**Background**

Oil-sealed rotary vane vacuum pumps blow a fine oil mist from their exhaust. In laboratories and small plants it settles on benches and ducts, and the pump slowly loses its oil. Users of these pumps need an exhaust oil mist filter that mounts on the pump, collects the oil and lets them see how much there is. We expect to sell 2,000 a year.

**Goals**

- Serve pumps of 16 to 31 m³/h and hold back at least 99 % of the oil mist.
- Collect 0.5 l of oil without wetting the filter medium from below. The user must be able to read the level from the front with the filter closed.
- If the medium clogs, keep the pump's exhaust below 0.7 bar over ambient at full flow. Below 0.4 bar no gas may leave unfiltered.
- Let the user renew the medium about once a year, in ten minutes, with hex keys only.

**Constraints**

- Inlet and outlet are DN 25 KF to ISO 2861. Existing exhaust pipes run on in line with the pump's port, so both lie on one level axis.
- The inlet connection alone carries the filter. Dry mass is at most 4 kg.
- The drain takes the M16 x 1.5 plugs and taps that customers stock.
- Space beside the pump: 160 mm along the pipe, 140 mm deep, 240 mm high.
- Continuous duty in a room at 12 to 40 °C, with exhaust gas up to 80 °C. Mineral pump oil wets the inside.
- No electrical supply.
- Works cost is at most €110 each, with tooling spread over three years. The yearly replacement must be cheap enough that users do not put it off.

**Design reasoning**

Heights are above the filter's foot.

## What the pump does to the filter

**1. Three load cases.**
- Running: 31 m³/h is 8.6 l/s of gas at up to 80 °C.
- Clogged: the same flow has to leave by another way. I size the housing for the full 0.7 bar.
- Hanging: 3.2 kg plus 0.44 kg of oil is 36 N on the inlet flange. At the narrow end of its neck, 66 mm from the middle, that is 2.4 Nm. On a 28 mm neck with a 24 mm bore it gives 2.4 MPa.

## Keeping gas high and oil low

**2. An upright pot under a lid that holds both ports.** The port axis is at 193 mm, far above the oil. Ports in the pot would let the lid open without touching the pipes, but the pot would then need ducts and a dividing wall inside its core. In the lid, the hollow opens straight downward, and ports, cartridge seat and valve seat are all cut in one casting. The price comes at service: the pot would have to drop 81 mm to clear the cartridge, and the 240 mm of height leaves only 25 mm for that, so the pipe clamps come off, and the lid lifts once the filter stands on a bench.

**3. Gas flows outward through pleats.** Forty pleats between 48 and 72 mm diameter give 80 legs x 11.4 mm x 64 mm = 0.058 m². I count 0.05 m², as the folds shade some of it, so the gas passes at 0.17 m/s. A plain 72 mm tube has 0.0145 m² and would run at 0.6 m/s. With inward flow the oil would collect in the closed bottom cap. Outward, it runs down a 3 mm felt sleeve and drips into the sump.

**4. A cage takes the clogging pressure.** It is 0.6 mm stainless sheet on the downstream side of the pleats. Hoop stress is 0.07 x 36 / 0.6 = 4.2 MPa in plain sheet. Between 6 mm holes at 7.8 mm pitch it is 18 MPa.

**5. The cartridge screws in by hand.** A tie rod or a clamping spring would add loose parts at each change. An M36 x 1.5 spigot on the top cap turns into the lid until the plate seats, which squeezes an O-ring by 23 %.

## Half a litre in view

**6. The sump is wider than its mouth.** The four lid screws need metal in the corners of the rim, so the mouth is 94 x 100 mm with large radii. Below it the room opens to 99 mm wide and 105 mm deep, about 98 cm². Half a litre then stands about 51 mm above the mean floor, at 67 to 68 mm. The window shows 53.5 to 73.5 mm and the cartridge ends at 83 mm. A straight room the size of the mouth has 81 cm² and would put the oil some 10 mm higher, above the round window and only about 5 mm below the cartridge. The wider room needs a sand core.

**7. The floor is a trough.** It falls 3° toward the drain in front.

## When the medium clogs

**8. A relief valve sits in the lid's wall between inlet and outlet.** In the bottom cap it would blow at the oil from 15 mm away and be thrown out with every cartridge. Here it is about 125 mm above the oil, and the top cap lies between.

**9. A spring sets the opening.** The disc seals on a bead of 17.3 mm mean diameter, 235 mm². Preload is 1.067 N/mm x 11 mm = 11.7 N, so it opens at 0.5 bar. I estimate 0.9 mm of lift and 0.6 bar at full flow, still to be tested. The stop comes at 3 mm. There the spring is 11 mm long against about 8.8 mm solid. The stem's shoulder fixes the preload, so nobody can misadjust it.

## A housing that hangs from one flange

**10. Cast aluminium A356.** The castings are most of the 3.2 kg. In iron, at 2.7 times the density, they would break the 4 kg limit. The pot's back wall is 5 mm thick and spans 96 mm: 0.5 x 0.07 x (96/5)² = 13 MPa.

**11. The cost limit settles on gravity die casting.** Milled from solid, the pot alone starts as a 5.9 kg block. A pressure die costs more than 2,000 a year repays, and its steel core could not leave the wide sump.

**12. Four M6 screws.** At 0.7 bar the lid lifts with 9,570 mm² x 0.07 = 670 N. At 7 Nm each screw clamps with about 5.8 kN. Smaller screws would hold the pressure, but these threads in aluminium are used every year. Each screw has 13.5 mm of engagement.

## Seals that cannot be overtightened

**13. Every fixed seal has a hard stop.** Lid and pot meet metal to metal round an O-ring squeezed 23 %. The sight ring's nose stops on the pot, so the glass bears only on its O-ring (26 %) and a plastic slip washer. The drain plug clamps the steel ring of a bonded seal. All rubber is FKM, which keeps its spring in oil at 80 °C.

## Making

- **Pot:** gravity die cast round a sand core; rim, groove and ports milled; painted outside.
- **Lid:** gravity die cast with a slide at each port. The hollow has 2° draft and the port cores 1°. Joint and seat are milled, flanges and valve thread turned, the outside painted.
- **Sight ring, valve seat:** turned from brass bar, nickel plated.
- **Valve disc:** turned from aluminium bar.
- **Caps:** injection moulded in PA6-GF30. Yearly replacements add to the 2,000, and moulding keeps them cheap.
- **Cage:** punched, rolled, butt welded; the ends stay plain for potting.
- **Valve seal, slip washer, label:** die cut. **Window:** cut from 4 mm glass sheet. **Spring:** coiled from stainless wire.
- **Bought:** pleated tube, felt sleeve, O-rings, bonded seal, DIN 908 plug, lid screws, M4 washer, and a 4 x 20 shoulder screw as valve stem.

## Assembly

1. Lay slip washer and glass in the sight ring. Press in the O-ring, which is slightly larger than the pocket and holds them. Screw the ring into the pot to its stop.
2. Fit the drain plug with its bonded seal, then the label.
3. Pot cage and pleated tube in the bottom cap with epoxy, draw on the sleeve, pot the top cap, add the O-ring.
4. Bond the seal to the valve disc. Assemble disc, seat, spring, washer and stem with threadlocker, and check the opening pressure on the bench.
5. Screw the valve in through the outlet with sealant, then the cartridge from below by hand.
6. Lay the O-ring in the rim, lower the lid, tighten the screws crosswise, leak test.

## Check against the brief

- **16 to 31 m³/h, 99 % held back:** to be tested.
- **Below 0.7 bar when clogged:** to be tested; estimate 0.6 bar.
- **Nothing unfiltered below 0.4 bar:** to be tested; calculated opening 0.5 bar.
- **0.5 l, in view and clear of the medium:** met; about 6 mm below the window's top edge and 15 mm below the cartridge. Reading the level is missed: below about 0.37 l the oil stands under the window. Before release a tall, narrow window beside the drain's pocket must replace the round one and show the oil from near the sump's floor to above the 0.5 l level. Still to be worked out is how its glass is framed and sealed, and where the screws find metal in a wall 7.5 mm thick. The model still has the round window.
- **Yearly change, ten minutes, hex keys:** to be tested. The lid takes a 5 mm key, the drain an 8 mm key; the usual KF clamps open by a wing nut.
- **DN 25 KF on one axis:** met. The standard allows a neck of 28 mm at most. One of 30 mm would keep 3 mm of cast wall round the 24 mm bore, but miss the standard by 2 mm. Both necks are turned to 28 mm, and before release the leak test must show that the 2 mm of wall left is tight.
- **Carried by the inlet alone:** met for the resting weight, 2.4 MPa in the neck against a yield of about 80 MPa for A356 as cast. Not shown for the pump's vibration; a long run on a pump must prove neck and clamp before release.
- **4 kg:** met, 3.2 kg.
- **M16 x 1.5 drain:** thread met. It sits in a pocket about 39 mm wide, so whether every stocked tap has room to turn in is to be tested.
- **160 x 140 x 240 mm:** met, 142 x 125 x 214.5 mm including the flow arrow.
- **12 to 40 °C room, 80 °C gas, continuous duty:** to be tested.
- **No electrical supply:** met.
- **€110 and a cheap replacement:** not costed. Quotes for 2,000 a year, with the tooling spread over 6,000 filters, and a price for the cartridge must settle both before release. Gravity casting, bought standard parts and a valve that stays in the lid serve it.

Weak spots:
- An open relief valve lets oil smoke out, and an exhaust pipe carries it off unseen. This stays open: the lid needs a mechanical pressure indicator on its inlet side, which isn't in the model yet.
- Only 11.7 N presses the valve's seal, and at 0.4 bar just 2.3 N of it is left, so the bead must be turned flat and kept clean.
- With glass 0.2 mm thin and cord 0.15 mm thin, the window seal's squeeze falls to 16 %.

design.py (build123d, millimetres) builds the pieces and their assembly, and ends with product, the parts list, where each made piece names the folder of its shop programs. Its other words: bodies: what moves as one, the first standing still; joins: how the copies of a body hold; joints: a tree, each at 0 in the pose drawn; stops: copies that meet at the end of a range; springs: their two ends; order: each copy with the way it comes from, and how far; show: about six seconds of the product at work; comes_out: pulls right out; yearly: how many are made in a year; spec: the ratings, loads, sizes and flows of such a product; fills: oil, gas, sand, potting or vacuum in a vessel, not drawn.

FILE: design.py
"""Oil mist exhaust filter, DN 25 KF, for rotary vane pumps of 16 to 31 m3/h."""
from functools import cache
from math import atan, copysign, cos, degrees, pi, radians, sin, tan

from build123d import *


# Body
BODY_H, BODY_HALF_W, BODY_TAPER = 164, 56.5, 2  # half width at the top of the side crease; less at the foot
FRONT, BACK, SIDE_DRAFT, EDGE_R, BLEND_R = -63, 55, 1.5, 2, 1
RECESS_TOP, RECESS_W, RECESS_FOOT_W, RECESS_DEPTH, RECESS_R, RECESS_DRAFT = 148.5, 41, 44, 2.5, 4, 20
RECESS_Y = FRONT + RECESS_DEPTH
POCKET_TOP, POCKET_W, POCKET_Y, POCKET_R, POCKET_EDGE_R = 43, 39.5, -53, 3, 0.6
SKIRT_X, SKIRT_DRAFT, FRONT_SKIRT, ROOT_R = 48, 3, 8, 3
BELLY_R, BELLY_Z, BELLY_FALL = 110, 10, 3  # height at the back; the floor falls toward the drain
KEEL_W, KEEL_H, KEEL_Z = 40, 4, 9  # the flat along the belly
DRAIN_RIB_W, DRAIN_RIB_L = 22, 24  # under the drain
WALL, CORE_DRAFT, BOSS_DRAFT = 5, 1, 10
ROOM_HALF_W, ROOM_FRONT, ROOM_BACK, ROOM_R = 49.5, RECESS_Y + WALL, BACK - WALL, 7  # 0.5 l stands 4 above the window's middle
STEP_W, STEP_R, SIGHT_BOSS_D, PORT_BOSS_Y = 52, 2.5, 39, -42.5  # inside, behind window and drain

# Joint: four ISO 4762 M6, tightened to 7 Nm, draw the lid down on the rim, metal on metal
SCREW_X, SCREW_FRONT, SCREW_BACK, SCREW_L, SEAM = 40, -55, 47, 30, 0.5
SCREWS = [(x, y) for y in (SCREW_FRONT, SCREW_BACK) for x in (-SCREW_X, SCREW_X)]
M6, M6_PITCH, M6_CLEAR, HEAD_BORE, HEAD_Z = 6, 1, 6.6, 11, 180.5
HEAD_D, HEAD_H, HEAD_KEY, HEAD_SOCKET = 10, 6, 5, 3.3
SCREW_TAP, SCREW_DRILL = 17, 20
CORD, GROOVE_W, GROOVE_DEPTH = 3, 4, 2.3  # the O-rings of lid and cartridge, squeezed 23%
TRACK_W, TRACK_L, TRACK_R, TRACK_Y = 103, 109, 44, (FRONT + BACK) / 2  # middle line of the rim's groove, inside the screws
MOUTH_INSET, RIM_H = 4.5, 16  # the opening within that line, and its height

# Lid
LID_Z, KNEE_Z, TOP_Z = BODY_H, 183.5, 214
LID_HALF_W, LID_FRONT, LID_BACK, LID_DRAFT, SLOPE_RUN, LID_R = 56, -64, 56, 2, 24.5, 2.5
BLOCK_W, BLOCK_Y, BLOCK_DRAFT = 45, -69, 1.5
SCOOP_R, SCOOP_OUT, SCOOP_Z = 9, 2, 184.5
ARROW_L, ARROW_W, ARROW_HEAD, ARROW_H = 18, 4, 9, 0.5  # points from inlet to outlet
LID_WALL, BLOCK_ROOM_Y = 7, -53
SEAT_D, INLET_BORE, DUCT_D, DUCT_BORE, DUCT_END = 52, 30, 33, 22, 8.5
SEAT_THREAD, SEAT_TAP, SEAT_DEPTH, PILOT_D, PILOT_DEPTH = 36, 15, 19.5, 36.3, 4  # M36 x 1.5 for the cartridge, behind a plain lead
SEAT_GROOVE_D = 43.6  # round the thread's mouth, for the cartridge's O-ring

# Ports: DN 25 KF, ISO 2861
PORT_Z, PORT_X = 193, 71
KF_D, KF_RIM, KF_TAPER, KF_RECESS, KF_RECESS_DEPTH, KF_NECK = 40, 3, 15, 26.2, 2.5, 28  # the neck is the widest that the standard allows
PORT_BORE, PORT_DEPTH, PAD_D, PAD_X, NECK_R, FLANGE_R = 24, 27, 45, 57, 3, 1
PAD_H, PAD_BLEND = 5, 35  # the pads run out into the sides

# Sight glass: ring M32 x 1.5
SIGHT_Z, SIGHT_D, FINE_PITCH, SIGHT_OPEN = 63.5, 32, 1.5, 20
RING_L, RING_CHAMFER, PIN_D, PIN_CIRCLE, PIN_DEPTH, RING_TURN = 7, 0.9, 3.2, 25, 4, -11
NOSE_D, NOSE_BORE = 30, 27.8  # holds washer, glass and O-ring, and stops on the body
SLIP_D, SLIP_BORE, SLIP_T, GLASS_D, GLASS_T = 27.4, 21, 0.5, 27, 4
GLASS_SEAL, GLASS_SEAL_GAP = (21, 3.5), 2.6  # a little larger than the nose's bore, so it keeps the glass in
NOSE_L = SLIP_T + GLASS_T + GLASS_SEAL_GAP
SIGHT_DEPTH = RING_L + NOSE_L
SIGHT_TAP, THROUGH_WALL = 11.5, 20

# Drain: DIN 908 M16 x 1.5, tightened to 20 Nm on the steel ring of a bonded seal
DRAIN_Z, DRAIN_D, DRAIN_BOSS_D, DRAIN_BOSS_H, SPOT_D, SPOT_DEPTH = 18.5, 16, 27, 1.2, 24.5, 0.4
PLUG_D, PLUG_COLLAR, PLUG_L, PLUG_KEY, PLUG_SOCKET = 21, 3, 12, 8, 7.5
BONDED_D, BONDED_T = 24, 1.5
BONDED_BORE, BONDED_LIP_D, BONDED_LIP_T = 16.7, 18.7, 1.9
DRAIN_TAP, DRAIN_DRILL = 15, 18
SPOT_Y = POCKET_Y - DRAIN_BOSS_H + SPOT_DEPTH

LABEL_W, LABEL_H, LABEL_T, LABEL_R, LABEL_Z = 33, 46.5, 0.2, 0.5, 119.5
BREAK = 0.3  # on machined edges

# Cartridge, screwed in by hand; gas flows outward through 0.05 m2 of pleats, their cage and a sleeve that drains them
TUBE_D, TUBE_BORE, TUBE_L, PLEATS, MEDIUM_T = 72, 48, 76, 40, 0.8
CAGE_T, CAGE_HOLE, CAGE_ROWS, CAGE_AROUND, CAGE_PITCH = 0.6, 6, 8, 27, 7.8
CAGE_D = TUBE_D + 2 * CAGE_T
CAGE_GIRTH = pi * (CAGE_D - CAGE_T)
CAGE_HOLES = [((i + 1) * CAGE_GIRTH / (CAGE_AROUND + 1), TUBE_L / 2 + (j - (CAGE_ROWS - 1) / 2) * CAGE_PITCH)
              for i in range(CAGE_AROUND) for j in range(CAGE_ROWS)]
CAP_T, CAP_LIP, CAP_LIP_H, CAP_DRAFT, CAP_R = 2.5, 2, 6, 1, 0.6
CAP_PLAY, GLUE = 0.2, 0.6  # the outer lip centres the cage; room for epoxy at the inner one
CAP_D, CAP_LIP_BORE = CAGE_D + 2 * (CAP_PLAY + CAP_LIP), TUBE_BORE - 2 * (GLUE + CAP_LIP)
SPIGOT_H, SPIGOT_WALL, SPIGOT_LEAD = 12, 3, 1
SLEEVE_T, SLEEVE_BORE, SLEEVE_L = 3, 71.5, TUBE_L - 2 * CAP_LIP_H  # stretched over the cage
TUBE_TOP = LID_Z - CAP_T
TUBE_Z = TUBE_TOP - TUBE_L

# Relief valve, a set unit in the wall between inlet and outlet; it opens at 0.5 bar (11.7 N on 235 mm2)
VALVE_X, VALVE_D, VALVE_L, VALVE_CHAMFER, RELIEF_D, RELIEF_W = 24, 22, 11, 1, 19.8, 2.5  # M22 x 1.5, put in through the outlet
COLLAR_D, COLLAR_T, NOTCH_W, NOTCH_CIRCLE = 23.5, 3, 3, 23.2  # two notches for a tubular peg spanner
VALVE_BORE, BEAD_LAND, BEAD_H, BEAD_BITE = 17, 0.3, 1, 0.1  # the bite in rubber of 55 Shore A
WEB_T, VENT_D, VENT_CIRCLE, VENTS, GUIDE_D, GUIDE_BORE, LIFT = 4, 4.5, 12.3, 7, 6, 4.2, 3
DISC_D, DISC_T, DISC_SEAL_T, DISC_SEAL_BORE, HUB_D, HUB_TAP, HUB_DRILL = 19.5, 3, 1, 7.2, 7, 9, 11
SPRING_D, SPRING_WIRE, SPRING_COILS, SPRING_FITTED, SPRING_FREE = 8, 0.8, 9, 14, 25
STEM_D, STEM_L, STEM_HEAD_D, STEM_HEAD_H, STEM_KEY, M3, M3_PITCH, STEM_END = 4, 20, 7, 3, 2, 3, 0.5, 7  # shoulder screw
WASHER_D, WASHER_BORE, WASHER_T = 9, 4.3, 0.8  # ISO 7089 M4
GUIDE_L = SPRING_FITTED - LIFT
BEAD_Z = COLLAR_T + BEAD_H  # along the valve, from under its collar
DISC_Z = BEAD_Z - BEAD_BITE + DISC_SEAL_T
SPRING_Z = -VALVE_L - SPRING_FITTED
STEM_Z = SPRING_Z - WASHER_T
HUB_L = DISC_Z - STEM_Z - STEM_L

UP = (Align.CENTER, Align.CENTER, Align.MIN)
DOWN = (Align.CENTER, Align.CENTER, Align.MAX)


def slant(angle):
    return tan(radians(angle))


def facing_front(y, z=0):
    """A plane on the centre line whose normal points out of the front."""
    return Plane((0, y, z), x_dir=(1, 0, 0), z_dir=(0, -1, 0))


def creased(half_w, front, back):
    """A plan whose sides fall away from the crease."""
    side = [(half_w + front * slant(SIDE_DRAFT), front), (half_w, 0), (half_w - back * slant(SIDE_DRAFT), back)]
    return side + [(-x, y) for x, y in side[::-1]]


def track(inset=0):
    """The line of the lid's O-ring, or a line inside it."""
    with BuildSketch() as plan:
        with Locations((0, TRACK_Y)):
            RectangleRounded(TRACK_W - 2 * inset, TRACK_L - 2 * inset, TRACK_R - inset)
    return plan.sketch


def belly_plane():
    """On the back face, square to the falling floor."""
    return Plane((0, BACK, 0), x_dir=(1, 0, 0), z_dir=(0, -1, -slant(BELLY_FALL)))


def port_plane(x):
    """On the port axis, with its normal out of the nearer flange."""
    return Plane((x, 0, PORT_Z), x_dir=(0, 1, 0), z_dir=(x, 0, 0))


def drill_point(d):
    return d / 2 * slant(31)


def tapped(places, d, pitch, thread, drill):
    """Tapped holes with the drill's point, for subtracting; each runs along -z of its place."""
    with BuildPart() as holes:
        with Locations(*places):
            Cylinder(d / 2, thread, align=DOWN)
            Cylinder((d - pitch) / 2, drill, align=DOWN)
            with Locations((0, 0, -drill)):
                Cone(0, (d - pitch) / 2, drill_point(d - pitch), align=DOWN)
    return holes.part


@cache
def body_room(stock=0):
    """The sump, as the sand core forms it: it narrows at the top to a rim that takes the seal and the screws."""
    with BuildPart() as mouth:
        with BuildSketch(Plane.XY.offset(BODY_H - RIM_H)) as throat:
            add(track(MOUTH_INSET))
        extrude(amount=RIM_H + stock)
        extrude(throat.sketch, RIM_H - BODY_H, taper=-45)
    with BuildPart() as room:
        with BuildSketch() as plan:
            Polygon(*creased(ROOM_HALF_W, ROOM_FRONT, ROOM_BACK), align=None)
            fillet(plan.vertices().filter_by(lambda v: abs(v.Y) > 1), ROOM_R)
        extrude(amount=BODY_H + stock)
        # The wall steps in behind the plug's pocket, and carries a boss for the window and one for the drain
        for y, z, width in ((POCKET_Y + WALL, SIGHT_Z, STEP_W), (PORT_BOSS_Y, DRAIN_Z, DRAIN_BOSS_D)):
            with BuildSketch(facing_front(y)):
                SlotCenterToCenter(2 * z, width, rotation=90)
            extrude(amount=y - FRONT, taper=-BOSS_DRAFT, mode=Mode.SUBTRACT)
        with BuildSketch(facing_front(PORT_BOSS_Y, SIGHT_Z)):
            Circle(SIGHT_BOSS_D / 2)
        extrude(amount=PORT_BOSS_Y - POCKET_Y, taper=-BOSS_DRAFT, mode=Mode.SUBTRACT)
        steps = room.edges().filter_by_position(Axis.X, -SCREW_X, SCREW_X).filter_by_position(Axis.Z, 1, BODY_H - RIM_H)
        fillet(steps.filter_by(lambda e: e.center().Y < 0 and e.bounding_box().size.Y < 0.1), STEP_R)
        with BuildSketch(belly_plane()):
            with Locations((0, BELLY_Z + BELLY_R)):
                Circle(BELLY_R - WALL)
        extrude(amount=BODY_H, both=True, mode=Mode.INTERSECT)
        fillet(room.faces().filter_by(GeomType.CYLINDER).sort_by(SortBy.AREA)[-1].edges(), EDGE_R)
        add(mouth.part, mode=Mode.INTERSECT)
    return room.part


@cache
def body_underside():
    """The room between the skirts, under the arched floor."""
    with BuildPart() as room:
        with BuildSketch(belly_plane()) as arch:
            with Locations((0, -10)):
                Trapezoid(2 * (SKIRT_X + 10 * slant(SKIRT_DRAFT)), POCKET_TOP, 90 - SKIRT_DRAFT, align=(Align.CENTER, Align.MIN))
            with Locations((0, BELLY_Z + BELLY_R)):
                Circle(BELLY_R, mode=Mode.SUBTRACT)
            fillet(arch.vertices().group_by(Axis.Y)[-1], ROOT_R)
            with Locations((0, KEEL_Z)):
                Trapezoid(KEEL_W, KEEL_H, 135, align=(Align.CENTER, Align.MIN), mode=Mode.SUBTRACT)
        extrude(amount=BODY_H, both=True)
        split(bisect_by=Plane((0, FRONT + FRONT_SKIRT, 0), z_dir=(0, 1, -slant(SKIRT_DRAFT))))
    return room.part


def body_casting(stock=0):
    """The pot before machining, with stock on its rim."""
    with BuildPart() as pocket:
        with BuildSketch(facing_front(FRONT).rotated((0, 0, 180))):
            RectangleRounded(POCKET_W, 2 * POCKET_TOP, POCKET_R)
        extrude(amount=POCKET_Y - FRONT, taper=SKIRT_DRAFT)
        fillet(pocket.edges().group_by(Axis.Y)[-1], POCKET_R / 2)
    with BuildPart() as body:
        with BuildSketch():
            Polygon(*creased(BODY_HALF_W, FRONT, BACK), align=None)
        extrude(amount=BODY_H + stock)
        sides = body.faces().filter_by(lambda f: abs(f.normal_at().X) > 0.9)
        draft(sides, Plane.XY.offset(BODY_H), -degrees(atan(BODY_TAPER / BODY_H)))
        fillet(body.edges().filter_by(lambda e: abs(e.center().Y) > 1 and e.center().Z < BODY_H - 1), EDGE_R)
        add(body_underside(), mode=Mode.SUBTRACT)
        # Recess for label and window, and the plug's pocket
        with BuildSketch(facing_front(FRONT).rotated((0, 0, 180))) as recess:
            Polygon((-RECESS_FOOT_W / 2, -10), (RECESS_FOOT_W / 2, -10), (RECESS_W / 2, RECESS_TOP), (-RECESS_W / 2, RECESS_TOP), align=None)
            fillet(recess.vertices(), RECESS_R)
        extrude(amount=RECESS_DEPTH, taper=RECESS_DRAFT, mode=Mode.SUBTRACT)
        fillet(body.edges(Select.LAST).filter_by(lambda e: e.center().Z > EDGE_R and e.bounding_box().size.Y < 0.1), BLEND_R)
        add(pocket.part, mode=Mode.SUBTRACT)
        fillet(body.edges(Select.NEW).filter_by(lambda e: abs(e.center().Y - RECESS_Y) < 0.1 and e.center().Z > 1), POCKET_EDGE_R)
        # The drain's boss runs down into the rib under it
        with BuildSketch(facing_front(POCKET_Y)) as rib:
            Trapezoid(DRAIN_RIB_W, KEEL_Z, 110, align=(Align.CENTER, Align.MIN))
        extrude(amount=-DRAIN_RIB_L)
        extrude(rib.sketch, DRAIN_BOSS_H, taper=45)
        with BuildSketch(facing_front(POCKET_Y, DRAIN_Z)):
            Circle(DRAIN_BOSS_D / 2 + DRAIN_BOSS_H)
        extrude(amount=DRAIN_BOSS_H, taper=45)
        add(body_room(stock), mode=Mode.SUBTRACT)
        # Cored leads for window and drain
        for y, z, d in ((RECESS_Y + SIGHT_DEPTH - 1, SIGHT_Z, SIGHT_D - FINE_PITCH), (PORT_BOSS_Y, SIGHT_Z, SIGHT_OPEN), (PORT_BOSS_Y, DRAIN_Z, DRAIN_D - FINE_PITCH)):
            with Locations(facing_front(y, z)):
                Cone(d / 2 - 2, d / 2 - 1.2, y - FRONT, align=UP, mode=Mode.SUBTRACT)
    return body.part


def make_body():
    with BuildPart() as body:
        add(body_casting())
        # The rim's broken edge, which shows as the seam
        with BuildSketch(Plane.XY.offset(BODY_H)):
            Polygon(*creased(BODY_HALF_W - SEAM, FRONT + SEAM, BACK - SEAM), align=None)
        extrude(amount=-BODY_H, taper=-45, mode=Mode.INTERSECT)
        add(tapped([(x, y, BODY_H) for x, y in SCREWS], M6, M6_PITCH, SCREW_TAP, SCREW_DRILL), mode=Mode.SUBTRACT)
        with BuildSketch(Plane.XY.offset(BODY_H)):
            add(track(-GROOVE_W / 2))
            add(track(GROOVE_W / 2), mode=Mode.SUBTRACT)
        extrude(amount=-GROOVE_DEPTH, mode=Mode.SUBTRACT)
        with Locations(facing_front(RECESS_Y, SIGHT_Z)):
            for d, depth in ((SIGHT_D, SIGHT_TAP), (SIGHT_D - FINE_PITCH, SIGHT_DEPTH), (SIGHT_OPEN, THROUGH_WALL)):
                Cylinder(d / 2, depth, align=DOWN, mode=Mode.SUBTRACT)
        with Locations(facing_front(SPOT_Y, DRAIN_Z)):
            Cylinder(SPOT_D / 2, SPOT_DEPTH, align=UP, mode=Mode.SUBTRACT)
        add(tapped([facing_front(SPOT_Y, DRAIN_Z)], DRAIN_D, FINE_PITCH, DRAIN_TAP, DRAIN_DRILL), mode=Mode.SUBTRACT)
    return body.part


def lid_outside(stock=0):
    """Sloping shoulders, front block, scoops for the screw heads and the flow arrow."""
    with BuildPart() as scoops:
        with BuildSketch(Plane.XY.offset(TOP_Z).rotated((0, 180, 0))):
            with Locations([(x, y + copysign(SCOOP_OUT + SCOOP_R, y)) for x, y in SCREWS]):
                SlotCenterToCenter(2 * SCOOP_R, 2 * SCOOP_R, rotation=90)
        extrude(amount=TOP_Z - SCOOP_Z, taper=LID_DRAFT)
        fillet(scoops.edges().group_by(Axis.Z)[0], EDGE_R)
    with BuildPart() as lid:
        with BuildSketch(Plane.XY.offset(LID_Z - stock)):
            with Locations((0, (LID_FRONT + LID_BACK) / 2)):
                Rectangle(2 * LID_HALF_W, LID_BACK - LID_FRONT)
        extrude(amount=TOP_Z - LID_Z + stock, taper=LID_DRAFT)
        chamfer(lid.edges().group_by(Axis.Z)[-1].filter_by(Axis.X), SLOPE_RUN, TOP_Z - KNEE_Z, reference=lid.faces().sort_by(Axis.Z)[-1])
        with BuildSketch(Plane.XY.offset(LID_Z - stock)):
            with Locations((0, BLOCK_Y / 2)):
                Rectangle(BLOCK_W, -BLOCK_Y)
        extrude(amount=TOP_Z - LID_Z + stock, taper=BLOCK_DRAFT)
        fillet(lid.edges().filter_by(lambda e: e.center().Z > LID_Z + 1), LID_R)
        add(scoops.part, mode=Mode.SUBTRACT)
        fillet(lid.edges(Select.NEW), BLEND_R)
        # Flow arrow
        with BuildSketch(Plane.XY.offset(TOP_Z)):
            with Locations((-ARROW_HEAD / 2, 0)):
                Rectangle(ARROW_L - ARROW_HEAD, ARROW_W)
            Polygon((0, -ARROW_HEAD / 2), (ARROW_HEAD, 0), (0, ARROW_HEAD / 2), align=None)
        extrude(amount=ARROW_H, taper=20)
    return lid.part


@cache
def lid_room(stock=0):
    """The hollow under the roof: the outlet side round the duct, and the inlet's way down through the seat."""
    floor, ceiling = Plane.XY.offset(LID_Z - stock), TOP_Z - LID_WALL
    height = ceiling - LID_Z + stock
    with BuildPart() as duct:
        with Locations(floor):
            Cone(SEAT_D / 2, SEAT_D / 2 + height * slant(LID_DRAFT), height, align=UP)
        with BuildSketch(Plane.YZ):
            with Locations((0, PORT_Z)):
                Circle(DUCT_D / 2)
                Trapezoid(DUCT_D * (1 + slant(LID_DRAFT)), DUCT_D / 2, 90 + LID_DRAFT, align=(Align.CENTER, Align.MIN))
        extrude(amount=-LID_HALF_W)
        with Locations((0, 0, ceiling)):
            Box(2 * LID_HALF_W, 2 * LID_BACK, LID_WALL, align=UP)
        roots = duct.edges().filter_by_position(Axis.Z, ceiling - 0.1, ceiling + 0.1)
        fillet(roots.filter_by_position(Axis.X, -TRACK_W / 2, TRACK_W / 2).filter_by_position(Axis.Y, -SEAT_D, SEAT_D), EDGE_R)
    with BuildPart() as block:
        with BuildSketch(floor):
            with Locations((0, BLOCK_ROOM_Y / 2)):
                RectangleRounded(BLOCK_W - 2 * LID_WALL, -BLOCK_ROOM_Y, 5)
        extrude(amount=height, taper=LID_DRAFT)
        fillet(block.edges().group_by(Axis.Z)[-1], EDGE_R)
    with BuildPart() as inlet:
        with BuildSketch(floor):
            Circle(INLET_BORE / 2)
        extrude(amount=height, taper=CORE_DRAFT)
        fillet(inlet.edges().group_by(Axis.Z)[-1], EDGE_R)
    with BuildPart() as room:
        with BuildSketch(floor):
            add(track(MOUTH_INSET))
        extrude(amount=height, taper=LID_DRAFT)
        fillet(room.edges().group_by(Axis.Z)[-1], EDGE_R)
        with BuildSketch(Plane.YZ):
            Polygon((SCREW_FRONT, LID_Z - stock), (SCREW_BACK, LID_Z - stock), (SCREW_BACK, KNEE_Z), (SCREW_BACK - SLOPE_RUN, TOP_Z),
                    (SCREW_FRONT + SLOPE_RUN, TOP_Z), (SCREW_FRONT, KNEE_Z), align=None)
        extrude(amount=LID_HALF_W, both=True, mode=Mode.INTERSECT)
        add(block.part)
        add(duct.part, mode=Mode.SUBTRACT)
        add(inlet.part)
    return room.part


def port_pin(side):
    """The cored bore of a port; the inlet's (side -1) runs on to the middle."""
    with BuildPart() as pin:
        with BuildSketch(port_plane(side * PORT_X).rotated((0, 0, 180))):
            Circle(DUCT_BORE / 2)
        extrude(amount=PORT_X - DUCT_END if side < 0 else PORT_DEPTH, taper=CORE_DRAFT)
    return pin.part


def lid_casting(stock=0):
    """The lid without its flanges, with stock on the joint."""
    with BuildPart() as pads:
        with Locations(port_plane(PAD_X)):
            Cone(PAD_D / 2 + PAD_H * slant(PAD_BLEND), PAD_D / 2, PAD_H, align=DOWN)
        split(bisect_by=Plane.XY.offset(TOP_Z), keep=Keep.BOTTOM)
        mirror(about=Plane.YZ)
    with BuildPart() as lid:
        add([lid_outside(stock), pads.part])
        add([lid_room(stock), port_pin(-1), port_pin(1)], mode=Mode.SUBTRACT)
    return lid.part


def make_lid():
    back = PORT_X - KF_RIM
    root = back - (KF_D - KF_NECK) / 2 * slant(KF_TAPER)
    with BuildPart() as lid:
        add(lid_casting())
        with BuildSketch(Plane.XY.offset(PORT_Z)) as flange:
            Polygon((PAD_X - 1, PORT_BORE / 2), (PORT_X, PORT_BORE / 2), (PORT_X, KF_D / 2), (back, KF_D / 2), (root, KF_NECK / 2),
                    (PAD_X, KF_NECK / 2), (PAD_X, KF_D / 2), (PAD_X - 1, KF_D / 2), align=None)
            for x, radius in ((root, FLANGE_R), (PAD_X, NECK_R)):
                fillet(flange.vertices().sort_by_distance((x, KF_NECK / 2))[0], radius)
            chamfer(flange.vertices().sort_by_distance((PORT_X, KF_D / 2))[0], BREAK)
            mirror(about=Plane.YZ)
        revolve(axis=Axis((0, 0, PORT_Z), (1, 0, 0)))
        with Locations(port_plane(-PORT_X), port_plane(PORT_X)):
            Cylinder(KF_RECESS / 2, KF_RECESS_DEPTH, align=DOWN, mode=Mode.SUBTRACT)
            Cylinder(PORT_BORE / 2, PORT_DEPTH, align=DOWN, mode=Mode.SUBTRACT)
        with Locations([(x, y, HEAD_Z) for x, y in SCREWS]):
            Hole(M6_CLEAR / 2)
            Cylinder(HEAD_BORE / 2, TOP_Z - HEAD_Z, align=UP, mode=Mode.SUBTRACT)
        # Seat of the cartridge
        with Locations((0, 0, LID_Z)):
            for d, depth in ((SEAT_GROOVE_D, GROOVE_DEPTH), (PILOT_D, PILOT_DEPTH), (SEAT_THREAD, SEAT_TAP), (SEAT_THREAD - FINE_PITCH, SEAT_DEPTH)):
                Cylinder(d / 2, depth, align=UP, mode=Mode.SUBTRACT)
        # Spot face and thread for the relief valve
        with Locations(port_plane(VALVE_X)):
            Cylinder(PORT_BORE / 2, PORT_X - VALVE_X, align=UP, mode=Mode.SUBTRACT)
            Cylinder(VALVE_D / 2, VALVE_X, align=DOWN, mode=Mode.SUBTRACT)
    return lid.part


def ring(outside, bore, height):
    with BuildPart() as part:
        Cylinder(outside / 2, height, align=UP)
        Hole(bore / 2)
    return part.part


def make_lid_seal():
    """A round O-ring, as it lies in the rim's groove."""
    path = track().wire()
    with BuildPart() as seal:
        with BuildSketch(Plane(path @ 0, z_dir=path % 0)):
            Circle(CORD / 2)
        sweep(path=path)
    return seal.part


def make_sight_ring():
    with BuildPart() as part:
        Cylinder(SIGHT_D / 2, RING_L, align=DOWN)
        chamfer(part.edges().filter_by(GeomType.CIRCLE), RING_CHAMFER)
        with Locations((0, 0, -RING_L)):
            Cylinder(NOSE_D / 2, NOSE_L, align=DOWN)
            Cylinder(NOSE_BORE / 2, NOSE_L, align=DOWN, mode=Mode.SUBTRACT)
        Hole(SIGHT_OPEN / 2)
        chamfer(part.edges().group_by(Axis.Z)[-1].sort_by(SortBy.RADIUS)[0], BREAK)
        chamfer(part.edges().group_by(Axis.Z)[0].sort_by(SortBy.RADIUS)[0], BREAK)
        with PolarLocations(PIN_CIRCLE / 2, 2):
            Hole(PIN_D / 2, PIN_DEPTH)
            with Locations((0, 0, -PIN_DEPTH)):
                Cone(0, PIN_D / 2, drill_point(PIN_D), align=DOWN, mode=Mode.SUBTRACT)
    return part.part


def make_window():
    with BuildPart() as glass:
        Cylinder(GLASS_D / 2, GLASS_T, align=UP)
    return glass.part


def make_window_washer():
    return ring(SLIP_D, SLIP_BORE, SLIP_T)


def make_label():
    with BuildPart() as label:
        with BuildSketch():
            RectangleRounded(LABEL_W, LABEL_H, LABEL_R)
        extrude(amount=LABEL_T)
    return label.part


def socket(key, depth):
    """A hexagon socket with a countersunk mouth, for subtracting."""
    with BuildPart() as hollow:
        with BuildSketch():
            RegularPolygon(key / 2, 6, major_radius=False)
        extrude(amount=-depth)
        Cone(0.4 * key, 0.6 * key, 0.15 * key, align=DOWN)
    return hollow.part


def make_drain_plug():
    with BuildPart() as plug:
        Cylinder(PLUG_D / 2, PLUG_COLLAR, align=UP)
        fillet(plug.edges().sort_by(Axis.Z)[-1], 0.5)
        Cylinder(DRAIN_D / 2, PLUG_L, align=DOWN)
        chamfer(plug.edges().sort_by(Axis.Z)[0], 1)
        add(Pos(Z=PLUG_COLLAR) * Rot(Z=30) * socket(PLUG_KEY, PLUG_SOCKET), mode=Mode.SUBTRACT)
    return plug.part


def make_plug_washer():
    return ring(BONDED_D, BONDED_LIP_D, BONDED_T)


def make_plug_seal():
    return ring(BONDED_LIP_D, BONDED_BORE, BONDED_LIP_T)


def make_filter_tube():
    """The medium follows a zigzag; its outer folds lie on the cage."""
    radii = ((TUBE_D - MEDIUM_T) / 2, (TUBE_BORE + MEDIUM_T) / 2)
    with BuildSketch() as zigzag:
        Polygon(*[(radii[k % 2] * cos(k * pi / PLEATS), radii[k % 2] * sin(k * pi / PLEATS)) for k in range(2 * PLEATS)], align=None)
    with BuildPart() as tube:
        with BuildSketch():
            offset(zigzag.sketch, MEDIUM_T / 2)
            offset(zigzag.sketch, -MEDIUM_T / 2, mode=Mode.SUBTRACT)
        extrude(amount=TUBE_L)
    return tube.part


def make_support_cage():
    """Perforated strip, rolled, with a welded butt seam on +x."""
    with BuildPart() as cage:
        add(ring(CAGE_D, TUBE_D, TUBE_L))
        places = [Rot(Z=360 * along / CAGE_GIRTH) * Pos(CAGE_D / 2, 0, z) * Rot(Y=90) for along, z in CAGE_HOLES]
        with Locations(*places):
            Cylinder(CAGE_HOLE / 2, 4 * CAGE_T, mode=Mode.SUBTRACT)
    return cage.part


def make_drain_sleeve():
    return ring(CAGE_D + 2 * SLEEVE_T, SLEEVE_BORE, SLEEVE_L)


def lip(bore, wall, height, z=0):
    """A drafted ring that stands on z; a negative height hangs from it."""
    lean = abs(height) * slant(CAP_DRAFT)
    r = bore / 2
    with BuildPart() as part:
        with BuildSketch(Plane.XZ):
            Polygon((r, z), (r + wall, z), (r + wall - lean, z + height), (r + lean, z + height), align=None)
        revolve()
    return part.part


def cap():
    """A plate under z = 0 with a potting channel for tube and cage above it."""
    with BuildPart() as part:
        Cone(CAP_D / 2 - CAP_T * slant(CAP_DRAFT), CAP_D / 2, CAP_T, align=DOWN)
        add([lip(CAP_D - 2 * CAP_LIP, CAP_LIP, CAP_LIP_H), lip(CAP_LIP_BORE, CAP_LIP, CAP_LIP_H)])
        fillet(part.edges().filter_by_position(Axis.Z, 0, 0).filter_by(GeomType.CIRCLE).sort_by(SortBy.RADIUS)[:2], CAP_R)
    return part.part


def make_top_cap():
    """Drawn channel up; it is fitted the other way up, screwed into the lid until the plate seats."""
    bore, length = SEAT_THREAD - 2 * SPIGOT_WALL, CAP_T + SPIGOT_H
    with BuildPart() as part:
        add(cap())
        Cylinder(SEAT_THREAD / 2, length, align=DOWN)
        fillet(part.edges().filter_by_position(Axis.Z, -CAP_T, -CAP_T).sort_by(SortBy.RADIUS)[0], CAP_R)
        chamfer(part.edges().sort_by(Axis.Z)[0], SPIGOT_LEAD)
        Cone(bore / 2, bore / 2 - length * slant(CAP_DRAFT), length, align=DOWN, mode=Mode.SUBTRACT)
    return part.part


def make_bottom_cap():
    """Closed, with a cross of ribs against the pressure inside."""
    with BuildPart() as part:
        add(cap())
        with BuildSketch():
            with PolarLocations(0, 2, angular_range=180):
                Rectangle(CAP_LIP_BORE + CAP_LIP, CAP_LIP)
        extrude(amount=CAP_LIP_H, taper=CAP_DRAFT)
    return part.part


def make_valve_seat():
    """z = 0 is under the collar. The web carries the stem's guide, whose end stops the lift."""
    land = VALVE_BORE / 2 + BEAD_LAND
    with BuildPart() as seat:
        Cylinder(VALVE_D / 2, VALVE_L, align=DOWN)
        chamfer(seat.edges().sort_by(Axis.Z)[0], VALVE_CHAMFER)
        add(Pos(Z=-RELIEF_W) * ring(COLLAR_D, RELIEF_D, RELIEF_W), mode=Mode.SUBTRACT)
        Cylinder(GUIDE_D / 2, VALVE_L + GUIDE_L, align=DOWN)
        Cylinder(COLLAR_D / 2, COLLAR_T, align=UP)
        with Locations((0, 0, COLLAR_T)):
            Cone(land + BEAD_H, land, BEAD_H, align=UP)
        with Locations((0, 0, BEAD_Z)):
            Hole(VALVE_BORE / 2, BEAD_Z + VALVE_L - WEB_T)
            Hole(GUIDE_BORE / 2)
            with PolarLocations(VENT_CIRCLE / 2, VENTS):
                Hole(VENT_D / 2)
        with BuildSketch():
            with PolarLocations((NOTCH_CIRCLE + NOTCH_W) / 2, 2):
                SlotCenterToCenter(NOTCH_W, NOTCH_W)
        extrude(amount=COLLAR_T, mode=Mode.SUBTRACT)
    return seat.part


def make_valve_disc():
    """z = 0 is the face that carries the seal; the stem's blind hole leaves no way through."""
    with BuildPart() as disc:
        Cylinder(DISC_D / 2, DISC_T, align=UP)
        Cylinder(HUB_D / 2, HUB_L, align=DOWN)
        add(tapped([Location((0, 0, -HUB_L), (180, 0, 0))], M3, M3_PITCH, HUB_TAP, HUB_DRILL), mode=Mode.SUBTRACT)
    return disc.part


def make_valve_seal():
    return ring(DISC_D, DISC_SEAL_BORE, DISC_SEAL_T)


def make_valve_spring():
    return ring(SPRING_D, SPRING_D - 2 * SPRING_WIRE, SPRING_FITTED)


def make_valve_stem():
    with BuildPart() as stem:
        Cylinder(STEM_HEAD_D / 2, STEM_HEAD_H, align=UP)
        Cylinder(STEM_D / 2, STEM_L, align=DOWN)
        Cylinder(M3 / 2, STEM_L + STEM_END, align=DOWN)
        add(Pos(Z=STEM_HEAD_H) * socket(STEM_KEY, STEM_KEY), mode=Mode.SUBTRACT)
    return stem.part


def make_o_ring(bore, cord):
    with BuildPart() as seal:
        Torus((bore + cord) / 2, cord / 2)
    return seal.part


def make_screw():
    with BuildPart() as screw:
        Cylinder(HEAD_D / 2, HEAD_H, align=UP)
        chamfer(screw.edges().sort_by(Axis.Z)[-1], 0.5)
        Cylinder(M6 / 2, SCREW_L, align=DOWN)
        chamfer(screw.edges().sort_by(Axis.Z)[0], 0.6)
        add(Pos(Z=HEAD_H) * socket(HEAD_KEY, HEAD_SOCKET), mode=Mode.SUBTRACT)
    return screw.part


def make_washer():
    return ring(WASHER_D, WASHER_BORE, WASHER_T)


if __name__ == "__main__":
    sight = facing_front(RECESS_Y, SIGHT_Z).location
    drain = facing_front(SPOT_Y, DRAIN_Z).location
    valve = port_plane(VALVE_X).location
    screw = make_screw()
    assembly = Compound(children=[
        Location() * make_body(),  # Body-1
        Location() * make_lid(),  # Lid-1
        Pos(Z=BODY_H - GROOVE_DEPTH / 2) * make_lid_seal(),  # Lid seal-1
        *[Pos(x, y, HEAD_Z) * screw for x, y in SCREWS],  # Lid screw
        sight * Rot(Z=RING_TURN) * make_sight_ring(),  # Sight ring-1
        sight * Pos(Z=-RING_L - SLIP_T) * make_window_washer(),  # Window washer-1
        sight * Pos(Z=GLASS_SEAL_GAP - SIGHT_DEPTH) * make_window(),  # Window-1
        sight * Pos(Z=GLASS_SEAL_GAP / 2 - SIGHT_DEPTH) * make_o_ring(*GLASS_SEAL),  # Window seal-1
        drain * Pos(Z=BONDED_T) * make_drain_plug(),  # Drain plug-1
        drain * make_plug_washer(),  # Plug washer-1
        drain * Pos(Z=(BONDED_T - BONDED_LIP_T) / 2) * make_plug_seal(),  # Plug seal-1
        facing_front(RECESS_Y, LABEL_Z).location * make_label(),  # Label-1
        Pos(Z=LID_Z + GROOVE_DEPTH / 2) * make_o_ring(SEAT_THREAD, CORD),  # Cartridge seal-1
        Pos(Z=TUBE_TOP) * Rot(X=180) * make_top_cap(),  # Top cap-1
        Pos(Z=TUBE_Z) * make_filter_tube(),  # Filter tube-1
        Pos(Z=TUBE_Z) * make_support_cage(),  # Support cage-1
        Pos(Z=TUBE_Z + CAP_LIP_H) * make_drain_sleeve(),  # Drain sleeve-1
        Pos(Z=TUBE_Z) * make_bottom_cap(),  # Bottom cap-1
        valve * make_valve_seat(),  # Valve seat-1
        valve * Pos(Z=DISC_Z - DISC_SEAL_T) * make_valve_seal(),  # Valve seal-1
        valve * Pos(Z=DISC_Z) * make_valve_disc(),  # Valve disc-1
        valve * Pos(Z=SPRING_Z) * make_valve_spring(),  # Valve spring-1
        valve * Pos(Z=STEM_Z) * make_washer(),  # Washer-1
        valve * Pos(Z=STEM_Z) * Rot(X=180) * make_valve_stem(),  # Valve stem-1
    ])

FROM_FRONT, FROM_BEHIND, FROM_ABOVE, FROM_BELOW = [0, -1, 0], [0, 1, 0], [0, 0, 1], [0, 0, -1]
FROM_INLET, FROM_OUTLET = [-1, 0, 0], [1, 0, 0]
PAINT, FKM, CAP_PLASTIC = "#c6c5c3 paint", "rubber FKM", "PA6-GF30"
BONDED_SEAL = "bonded seal M16, 16.7 x 24 x 1.5, blackened steel with FKM lip"

product = {
    "name": "Oil mist exhaust filter DN 25 KF",
    "yearly": 2000,
    "pieces": {
        # Both castings are painted outside only; sump, joint, seats, threads and flanges stay bare
        "Body": {"folder": "body", "material": "aluminium A356", "finish": PAINT},
        "Lid": {"folder": "lid", "material": "aluminium A356", "finish": PAINT, "inside": "aluminium"},
        "Lid seal": {"bought": "O-ring 108 x 3 FKM, laid in a shaped groove", "material": FKM, "finish": "black rubber", "grams": 5},
        "Lid screw": {"bought": f"ISO4762 M6x{SCREW_L}", "finish": "zinc steel"},
        "Sight ring": {"folder": "sight_ring", "material": "brass C360", "finish": "nickel",
                       "threads": [{"male": True, "d": SIGHT_D, "pitch": FINE_PITCH, "from": [0, 0, 0], "to": [0, 0, -RING_L]}]},
        "Window washer": {"folder": "window_washer", "material": "PET", "finish": "black plastic"},
        "Window": {"folder": "window", "material": "borosilicate glass 3.3", "finish": "clear"},
        "Window seal": {"bought": "ORING 21x3.5", "material": FKM},
        "Drain plug": {"bought": "screw plug DIN 908 M16x1.5", "material": "steel", "finish": "zinc steel", "grams": 24,
                       "threads": [{"male": True, "d": DRAIN_D, "pitch": FINE_PITCH, "from": [0, 0, 0], "to": [0, 0, -PLUG_L]}]},
        "Plug washer": {"bought": BONDED_SEAL, "material": "steel", "finish": "blackened steel", "grams": 2},
        "Plug seal": {"bought": BONDED_SEAL, "material": FKM, "finish": "black rubber", "grams": 0.2},
        "Label": {"folder": "label", "material": "PET", "finish": "black plastic"},
        "Cartridge seal": {"bought": "ORING 36x3", "material": FKM},
        "Top cap": {"folder": "top_cap", "material": CAP_PLASTIC, "finish": "black plastic",
                    "threads": [{"male": True, "d": SEAT_THREAD, "pitch": FINE_PITCH, "from": [0, 0, -CAP_T - GROOVE_DEPTH], "to": [0, 0, -CAP_T - SPIGOT_H]}]},
        "Filter tube": {"bought": "porous glass microfibre coalescing filter tube, pleated, 72 x 48 x 76", "material": "glass fibre", "finish": "white felt", "grams": 18},
        "Support cage": {"folder": "support_cage", "material": "stainless steel 304", "finish": "stainless steel"},
        "Drain sleeve": {"bought": "porous polyester needle felt filter sleeve, 3 thick, 71.5 x 64", "material": "felt", "finish": "white felt", "grams": 7},
        "Bottom cap": {"folder": "bottom_cap", "material": CAP_PLASTIC, "finish": "black plastic"},
        "Valve seat": {"folder": "valve_seat", "material": "brass C360", "finish": "nickel",
                       "threads": [{"male": True, "d": VALVE_D, "pitch": FINE_PITCH, "from": [0, 0, -RELIEF_W], "to": [0, 0, -VALVE_L]}]},
        "Valve seal": {"folder": "valve_seal", "material": FKM, "finish": "black rubber"},
        "Valve disc": {"folder": "valve_disc", "material": "aluminium 6061-T6", "finish": "aluminium"},
        "Valve spring": {"folder": "valve_spring", "material": "stainless steel 304", "finish": "stainless steel"},  # hard-drawn spring wire
        "Washer": {"bought": "ISO7089 M4", "material": "stainless steel 304"},
        "Valve stem": {"bought": "socket shoulder screw 4 x 20, M3", "material": "stainless steel 303", "finish": "stainless steel", "grams": 3,
                       "threads": [{"male": True, "d": M3, "pitch": M3_PITCH, "from": [0, 0, -STEM_L], "to": [0, 0, -STEM_L - STEM_END]}]},
    },
    "bodies": {"housing": ["Body-1"], "valve": ["Valve disc-1", "Valve seal-1", "Valve stem-1", "Washer-1"], "plug": ["Drain plug-1"]},
    "joins": [
        *[[cap_copy, potted, "glue"] for cap_copy in ("Top cap-1", "Bottom cap-1") for potted in ("Filter tube-1", "Support cage-1")],  # epoxy
        ["Valve seal-1", "Valve disc-1", "glue"],
        ["Label-1", "Body-1", "glue"],  # self-adhesive
        ["Valve stem-1", "Valve disc-1", "glue"],  # threadlocker
        ["Valve seat-1", "Lid-1", "glue"],  # thread sealant
    ],
    "joints": [
        {"name": "relief", "type": "slide", "on": "housing", "moves": "valve", "at": [VALVE_X, 0, PORT_Z], "axis": FROM_OUTLET, "range": [0, LIFT]},
        {"name": "drain", "type": "screw", "on": "housing", "moves": "plug", "at": [0, SPOT_Y, DRAIN_Z], "axis": FROM_FRONT,
         "pitch": FINE_PITCH, "range": [0, 7 * 360], "comes_out": True},
    ],
    "stops": [
        {"joint": "relief", "at": 0, "between": ["Valve seal-1", "Valve seat-1"]},
        {"joint": "relief", "at": LIFT, "between": ["Washer-1", "Valve seat-1"]},
        {"joint": "drain", "at": 0, "between": ["Drain plug-1", "Plug washer-1"]},
    ],
    "springs": [{"copy": "Valve spring-1", "from": ["housing", [VALVE_X - VALVE_L, 0, PORT_Z]], "to": ["valve", [VALVE_X + SPRING_Z, 0, PORT_Z]]}],
    "order": [
        {"put": ["Body-1"]},
        {"group": "sight", "steps": [
            {"put": ["Sight ring-1"]},
            *[{"put": [copy], "from": FROM_BEHIND, "travel": 10} for copy in ("Window washer-1", "Window-1", "Window seal-1")]]},
        *[{"put": copies, "from": FROM_FRONT, "travel": 25} for copies in (["@sight"], ["Plug washer-1", "Plug seal-1"], ["Drain plug-1"], ["Label-1"])],
        {"put": ["Lid seal-1"], "from": FROM_ABOVE, "travel": 10},
        {"group": "cartridge", "steps": [
            {"put": ["Bottom cap-1"]},
            *[{"put": [copy], "from": FROM_ABOVE, "travel": 85} for copy in ("Support cage-1", "Filter tube-1", "Drain sleeve-1", "Top cap-1", "Cartridge seal-1")]]},
        {"group": "disc", "steps": [{"put": ["Valve disc-1"]}, {"put": ["Valve seal-1"], "from": FROM_INLET, "travel": 15}]},
        {"group": "relief valve", "steps": [
            {"put": ["Valve seat-1"]},
            {"put": ["@disc"], "from": FROM_OUTLET, "travel": 15},
            *[{"put": [copy], "from": FROM_INLET, "travel": 30} for copy in ("Valve spring-1", "Washer-1", "Valve stem-1")]]},
        {"group": "head", "steps": [
            {"put": ["Lid-1"]},
            {"put": ["@relief valve"], "from": FROM_OUTLET, "travel": 80},
            {"put": ["@cartridge"], "from": FROM_BELOW, "travel": 15}]},
        {"put": ["@head"], "from": FROM_ABOVE, "travel": 90},
        {"put": [f"Lid screw-{n}" for n in (1, 2, 3, 4)], "from": FROM_ABOVE, "travel": 65},
    ],
    "show": [
        {"move": {"relief": LIFT}, "seconds": 1},
        {"move": {"relief": 0}, "seconds": 1},
        {"move": {"drain": 7 * 360}, "seconds": 2},
        {"move": {"drain": 0}, "seconds": 2},
    ],
    "fills": [{"in": "Body-1", "of": "mineral oil", "litres": 0.5}],
    "spec": {
        "size": [2 * PORT_X, LID_BACK - BLOCK_Y, TOP_Z], "grams": 3200, "bar": 0.6, "range_c": [12, 80],
        "hot": {"Lid-1": 80, "Body-1": 60},
        "mates": [["Lid-1", "KF25 flange", [side * PORT_X, 0, PORT_Z], [side, 0, 0]] for side in (-1, 1)] + [["Body-1", "M16x1.5"]],
        "wetted": ["Body-1", "Lid-1", "Lid seal-1", "Window-1", "Window seal-1", "Drain plug-1", "Plug seal-1", "Cartridge seal-1", "Top cap-1", "Filter tube-1",
                   "Support cage-1", "Drain sleeve-1", "Bottom cap-1", "Valve seat-1", "Valve seal-1", "Valve disc-1", "Valve spring-1", "Valve stem-1", "Washer-1"],
        "meets": ["mineral oil"],
        "loads": [{"in": "Body-1", "bar": 0.6}],  # 31 m3/h through the relief valve alone
        "flows": [{"of": "air with oil mist", "bar": 0.6, "in": [5 - PORT_X, 0, PORT_Z], "out": [PORT_X - 5, 0, PORT_Z]}],
        "work": [{"drive": "relief", "by": "fluid", "out": "relief", "travel": LIFT}],
    },
}
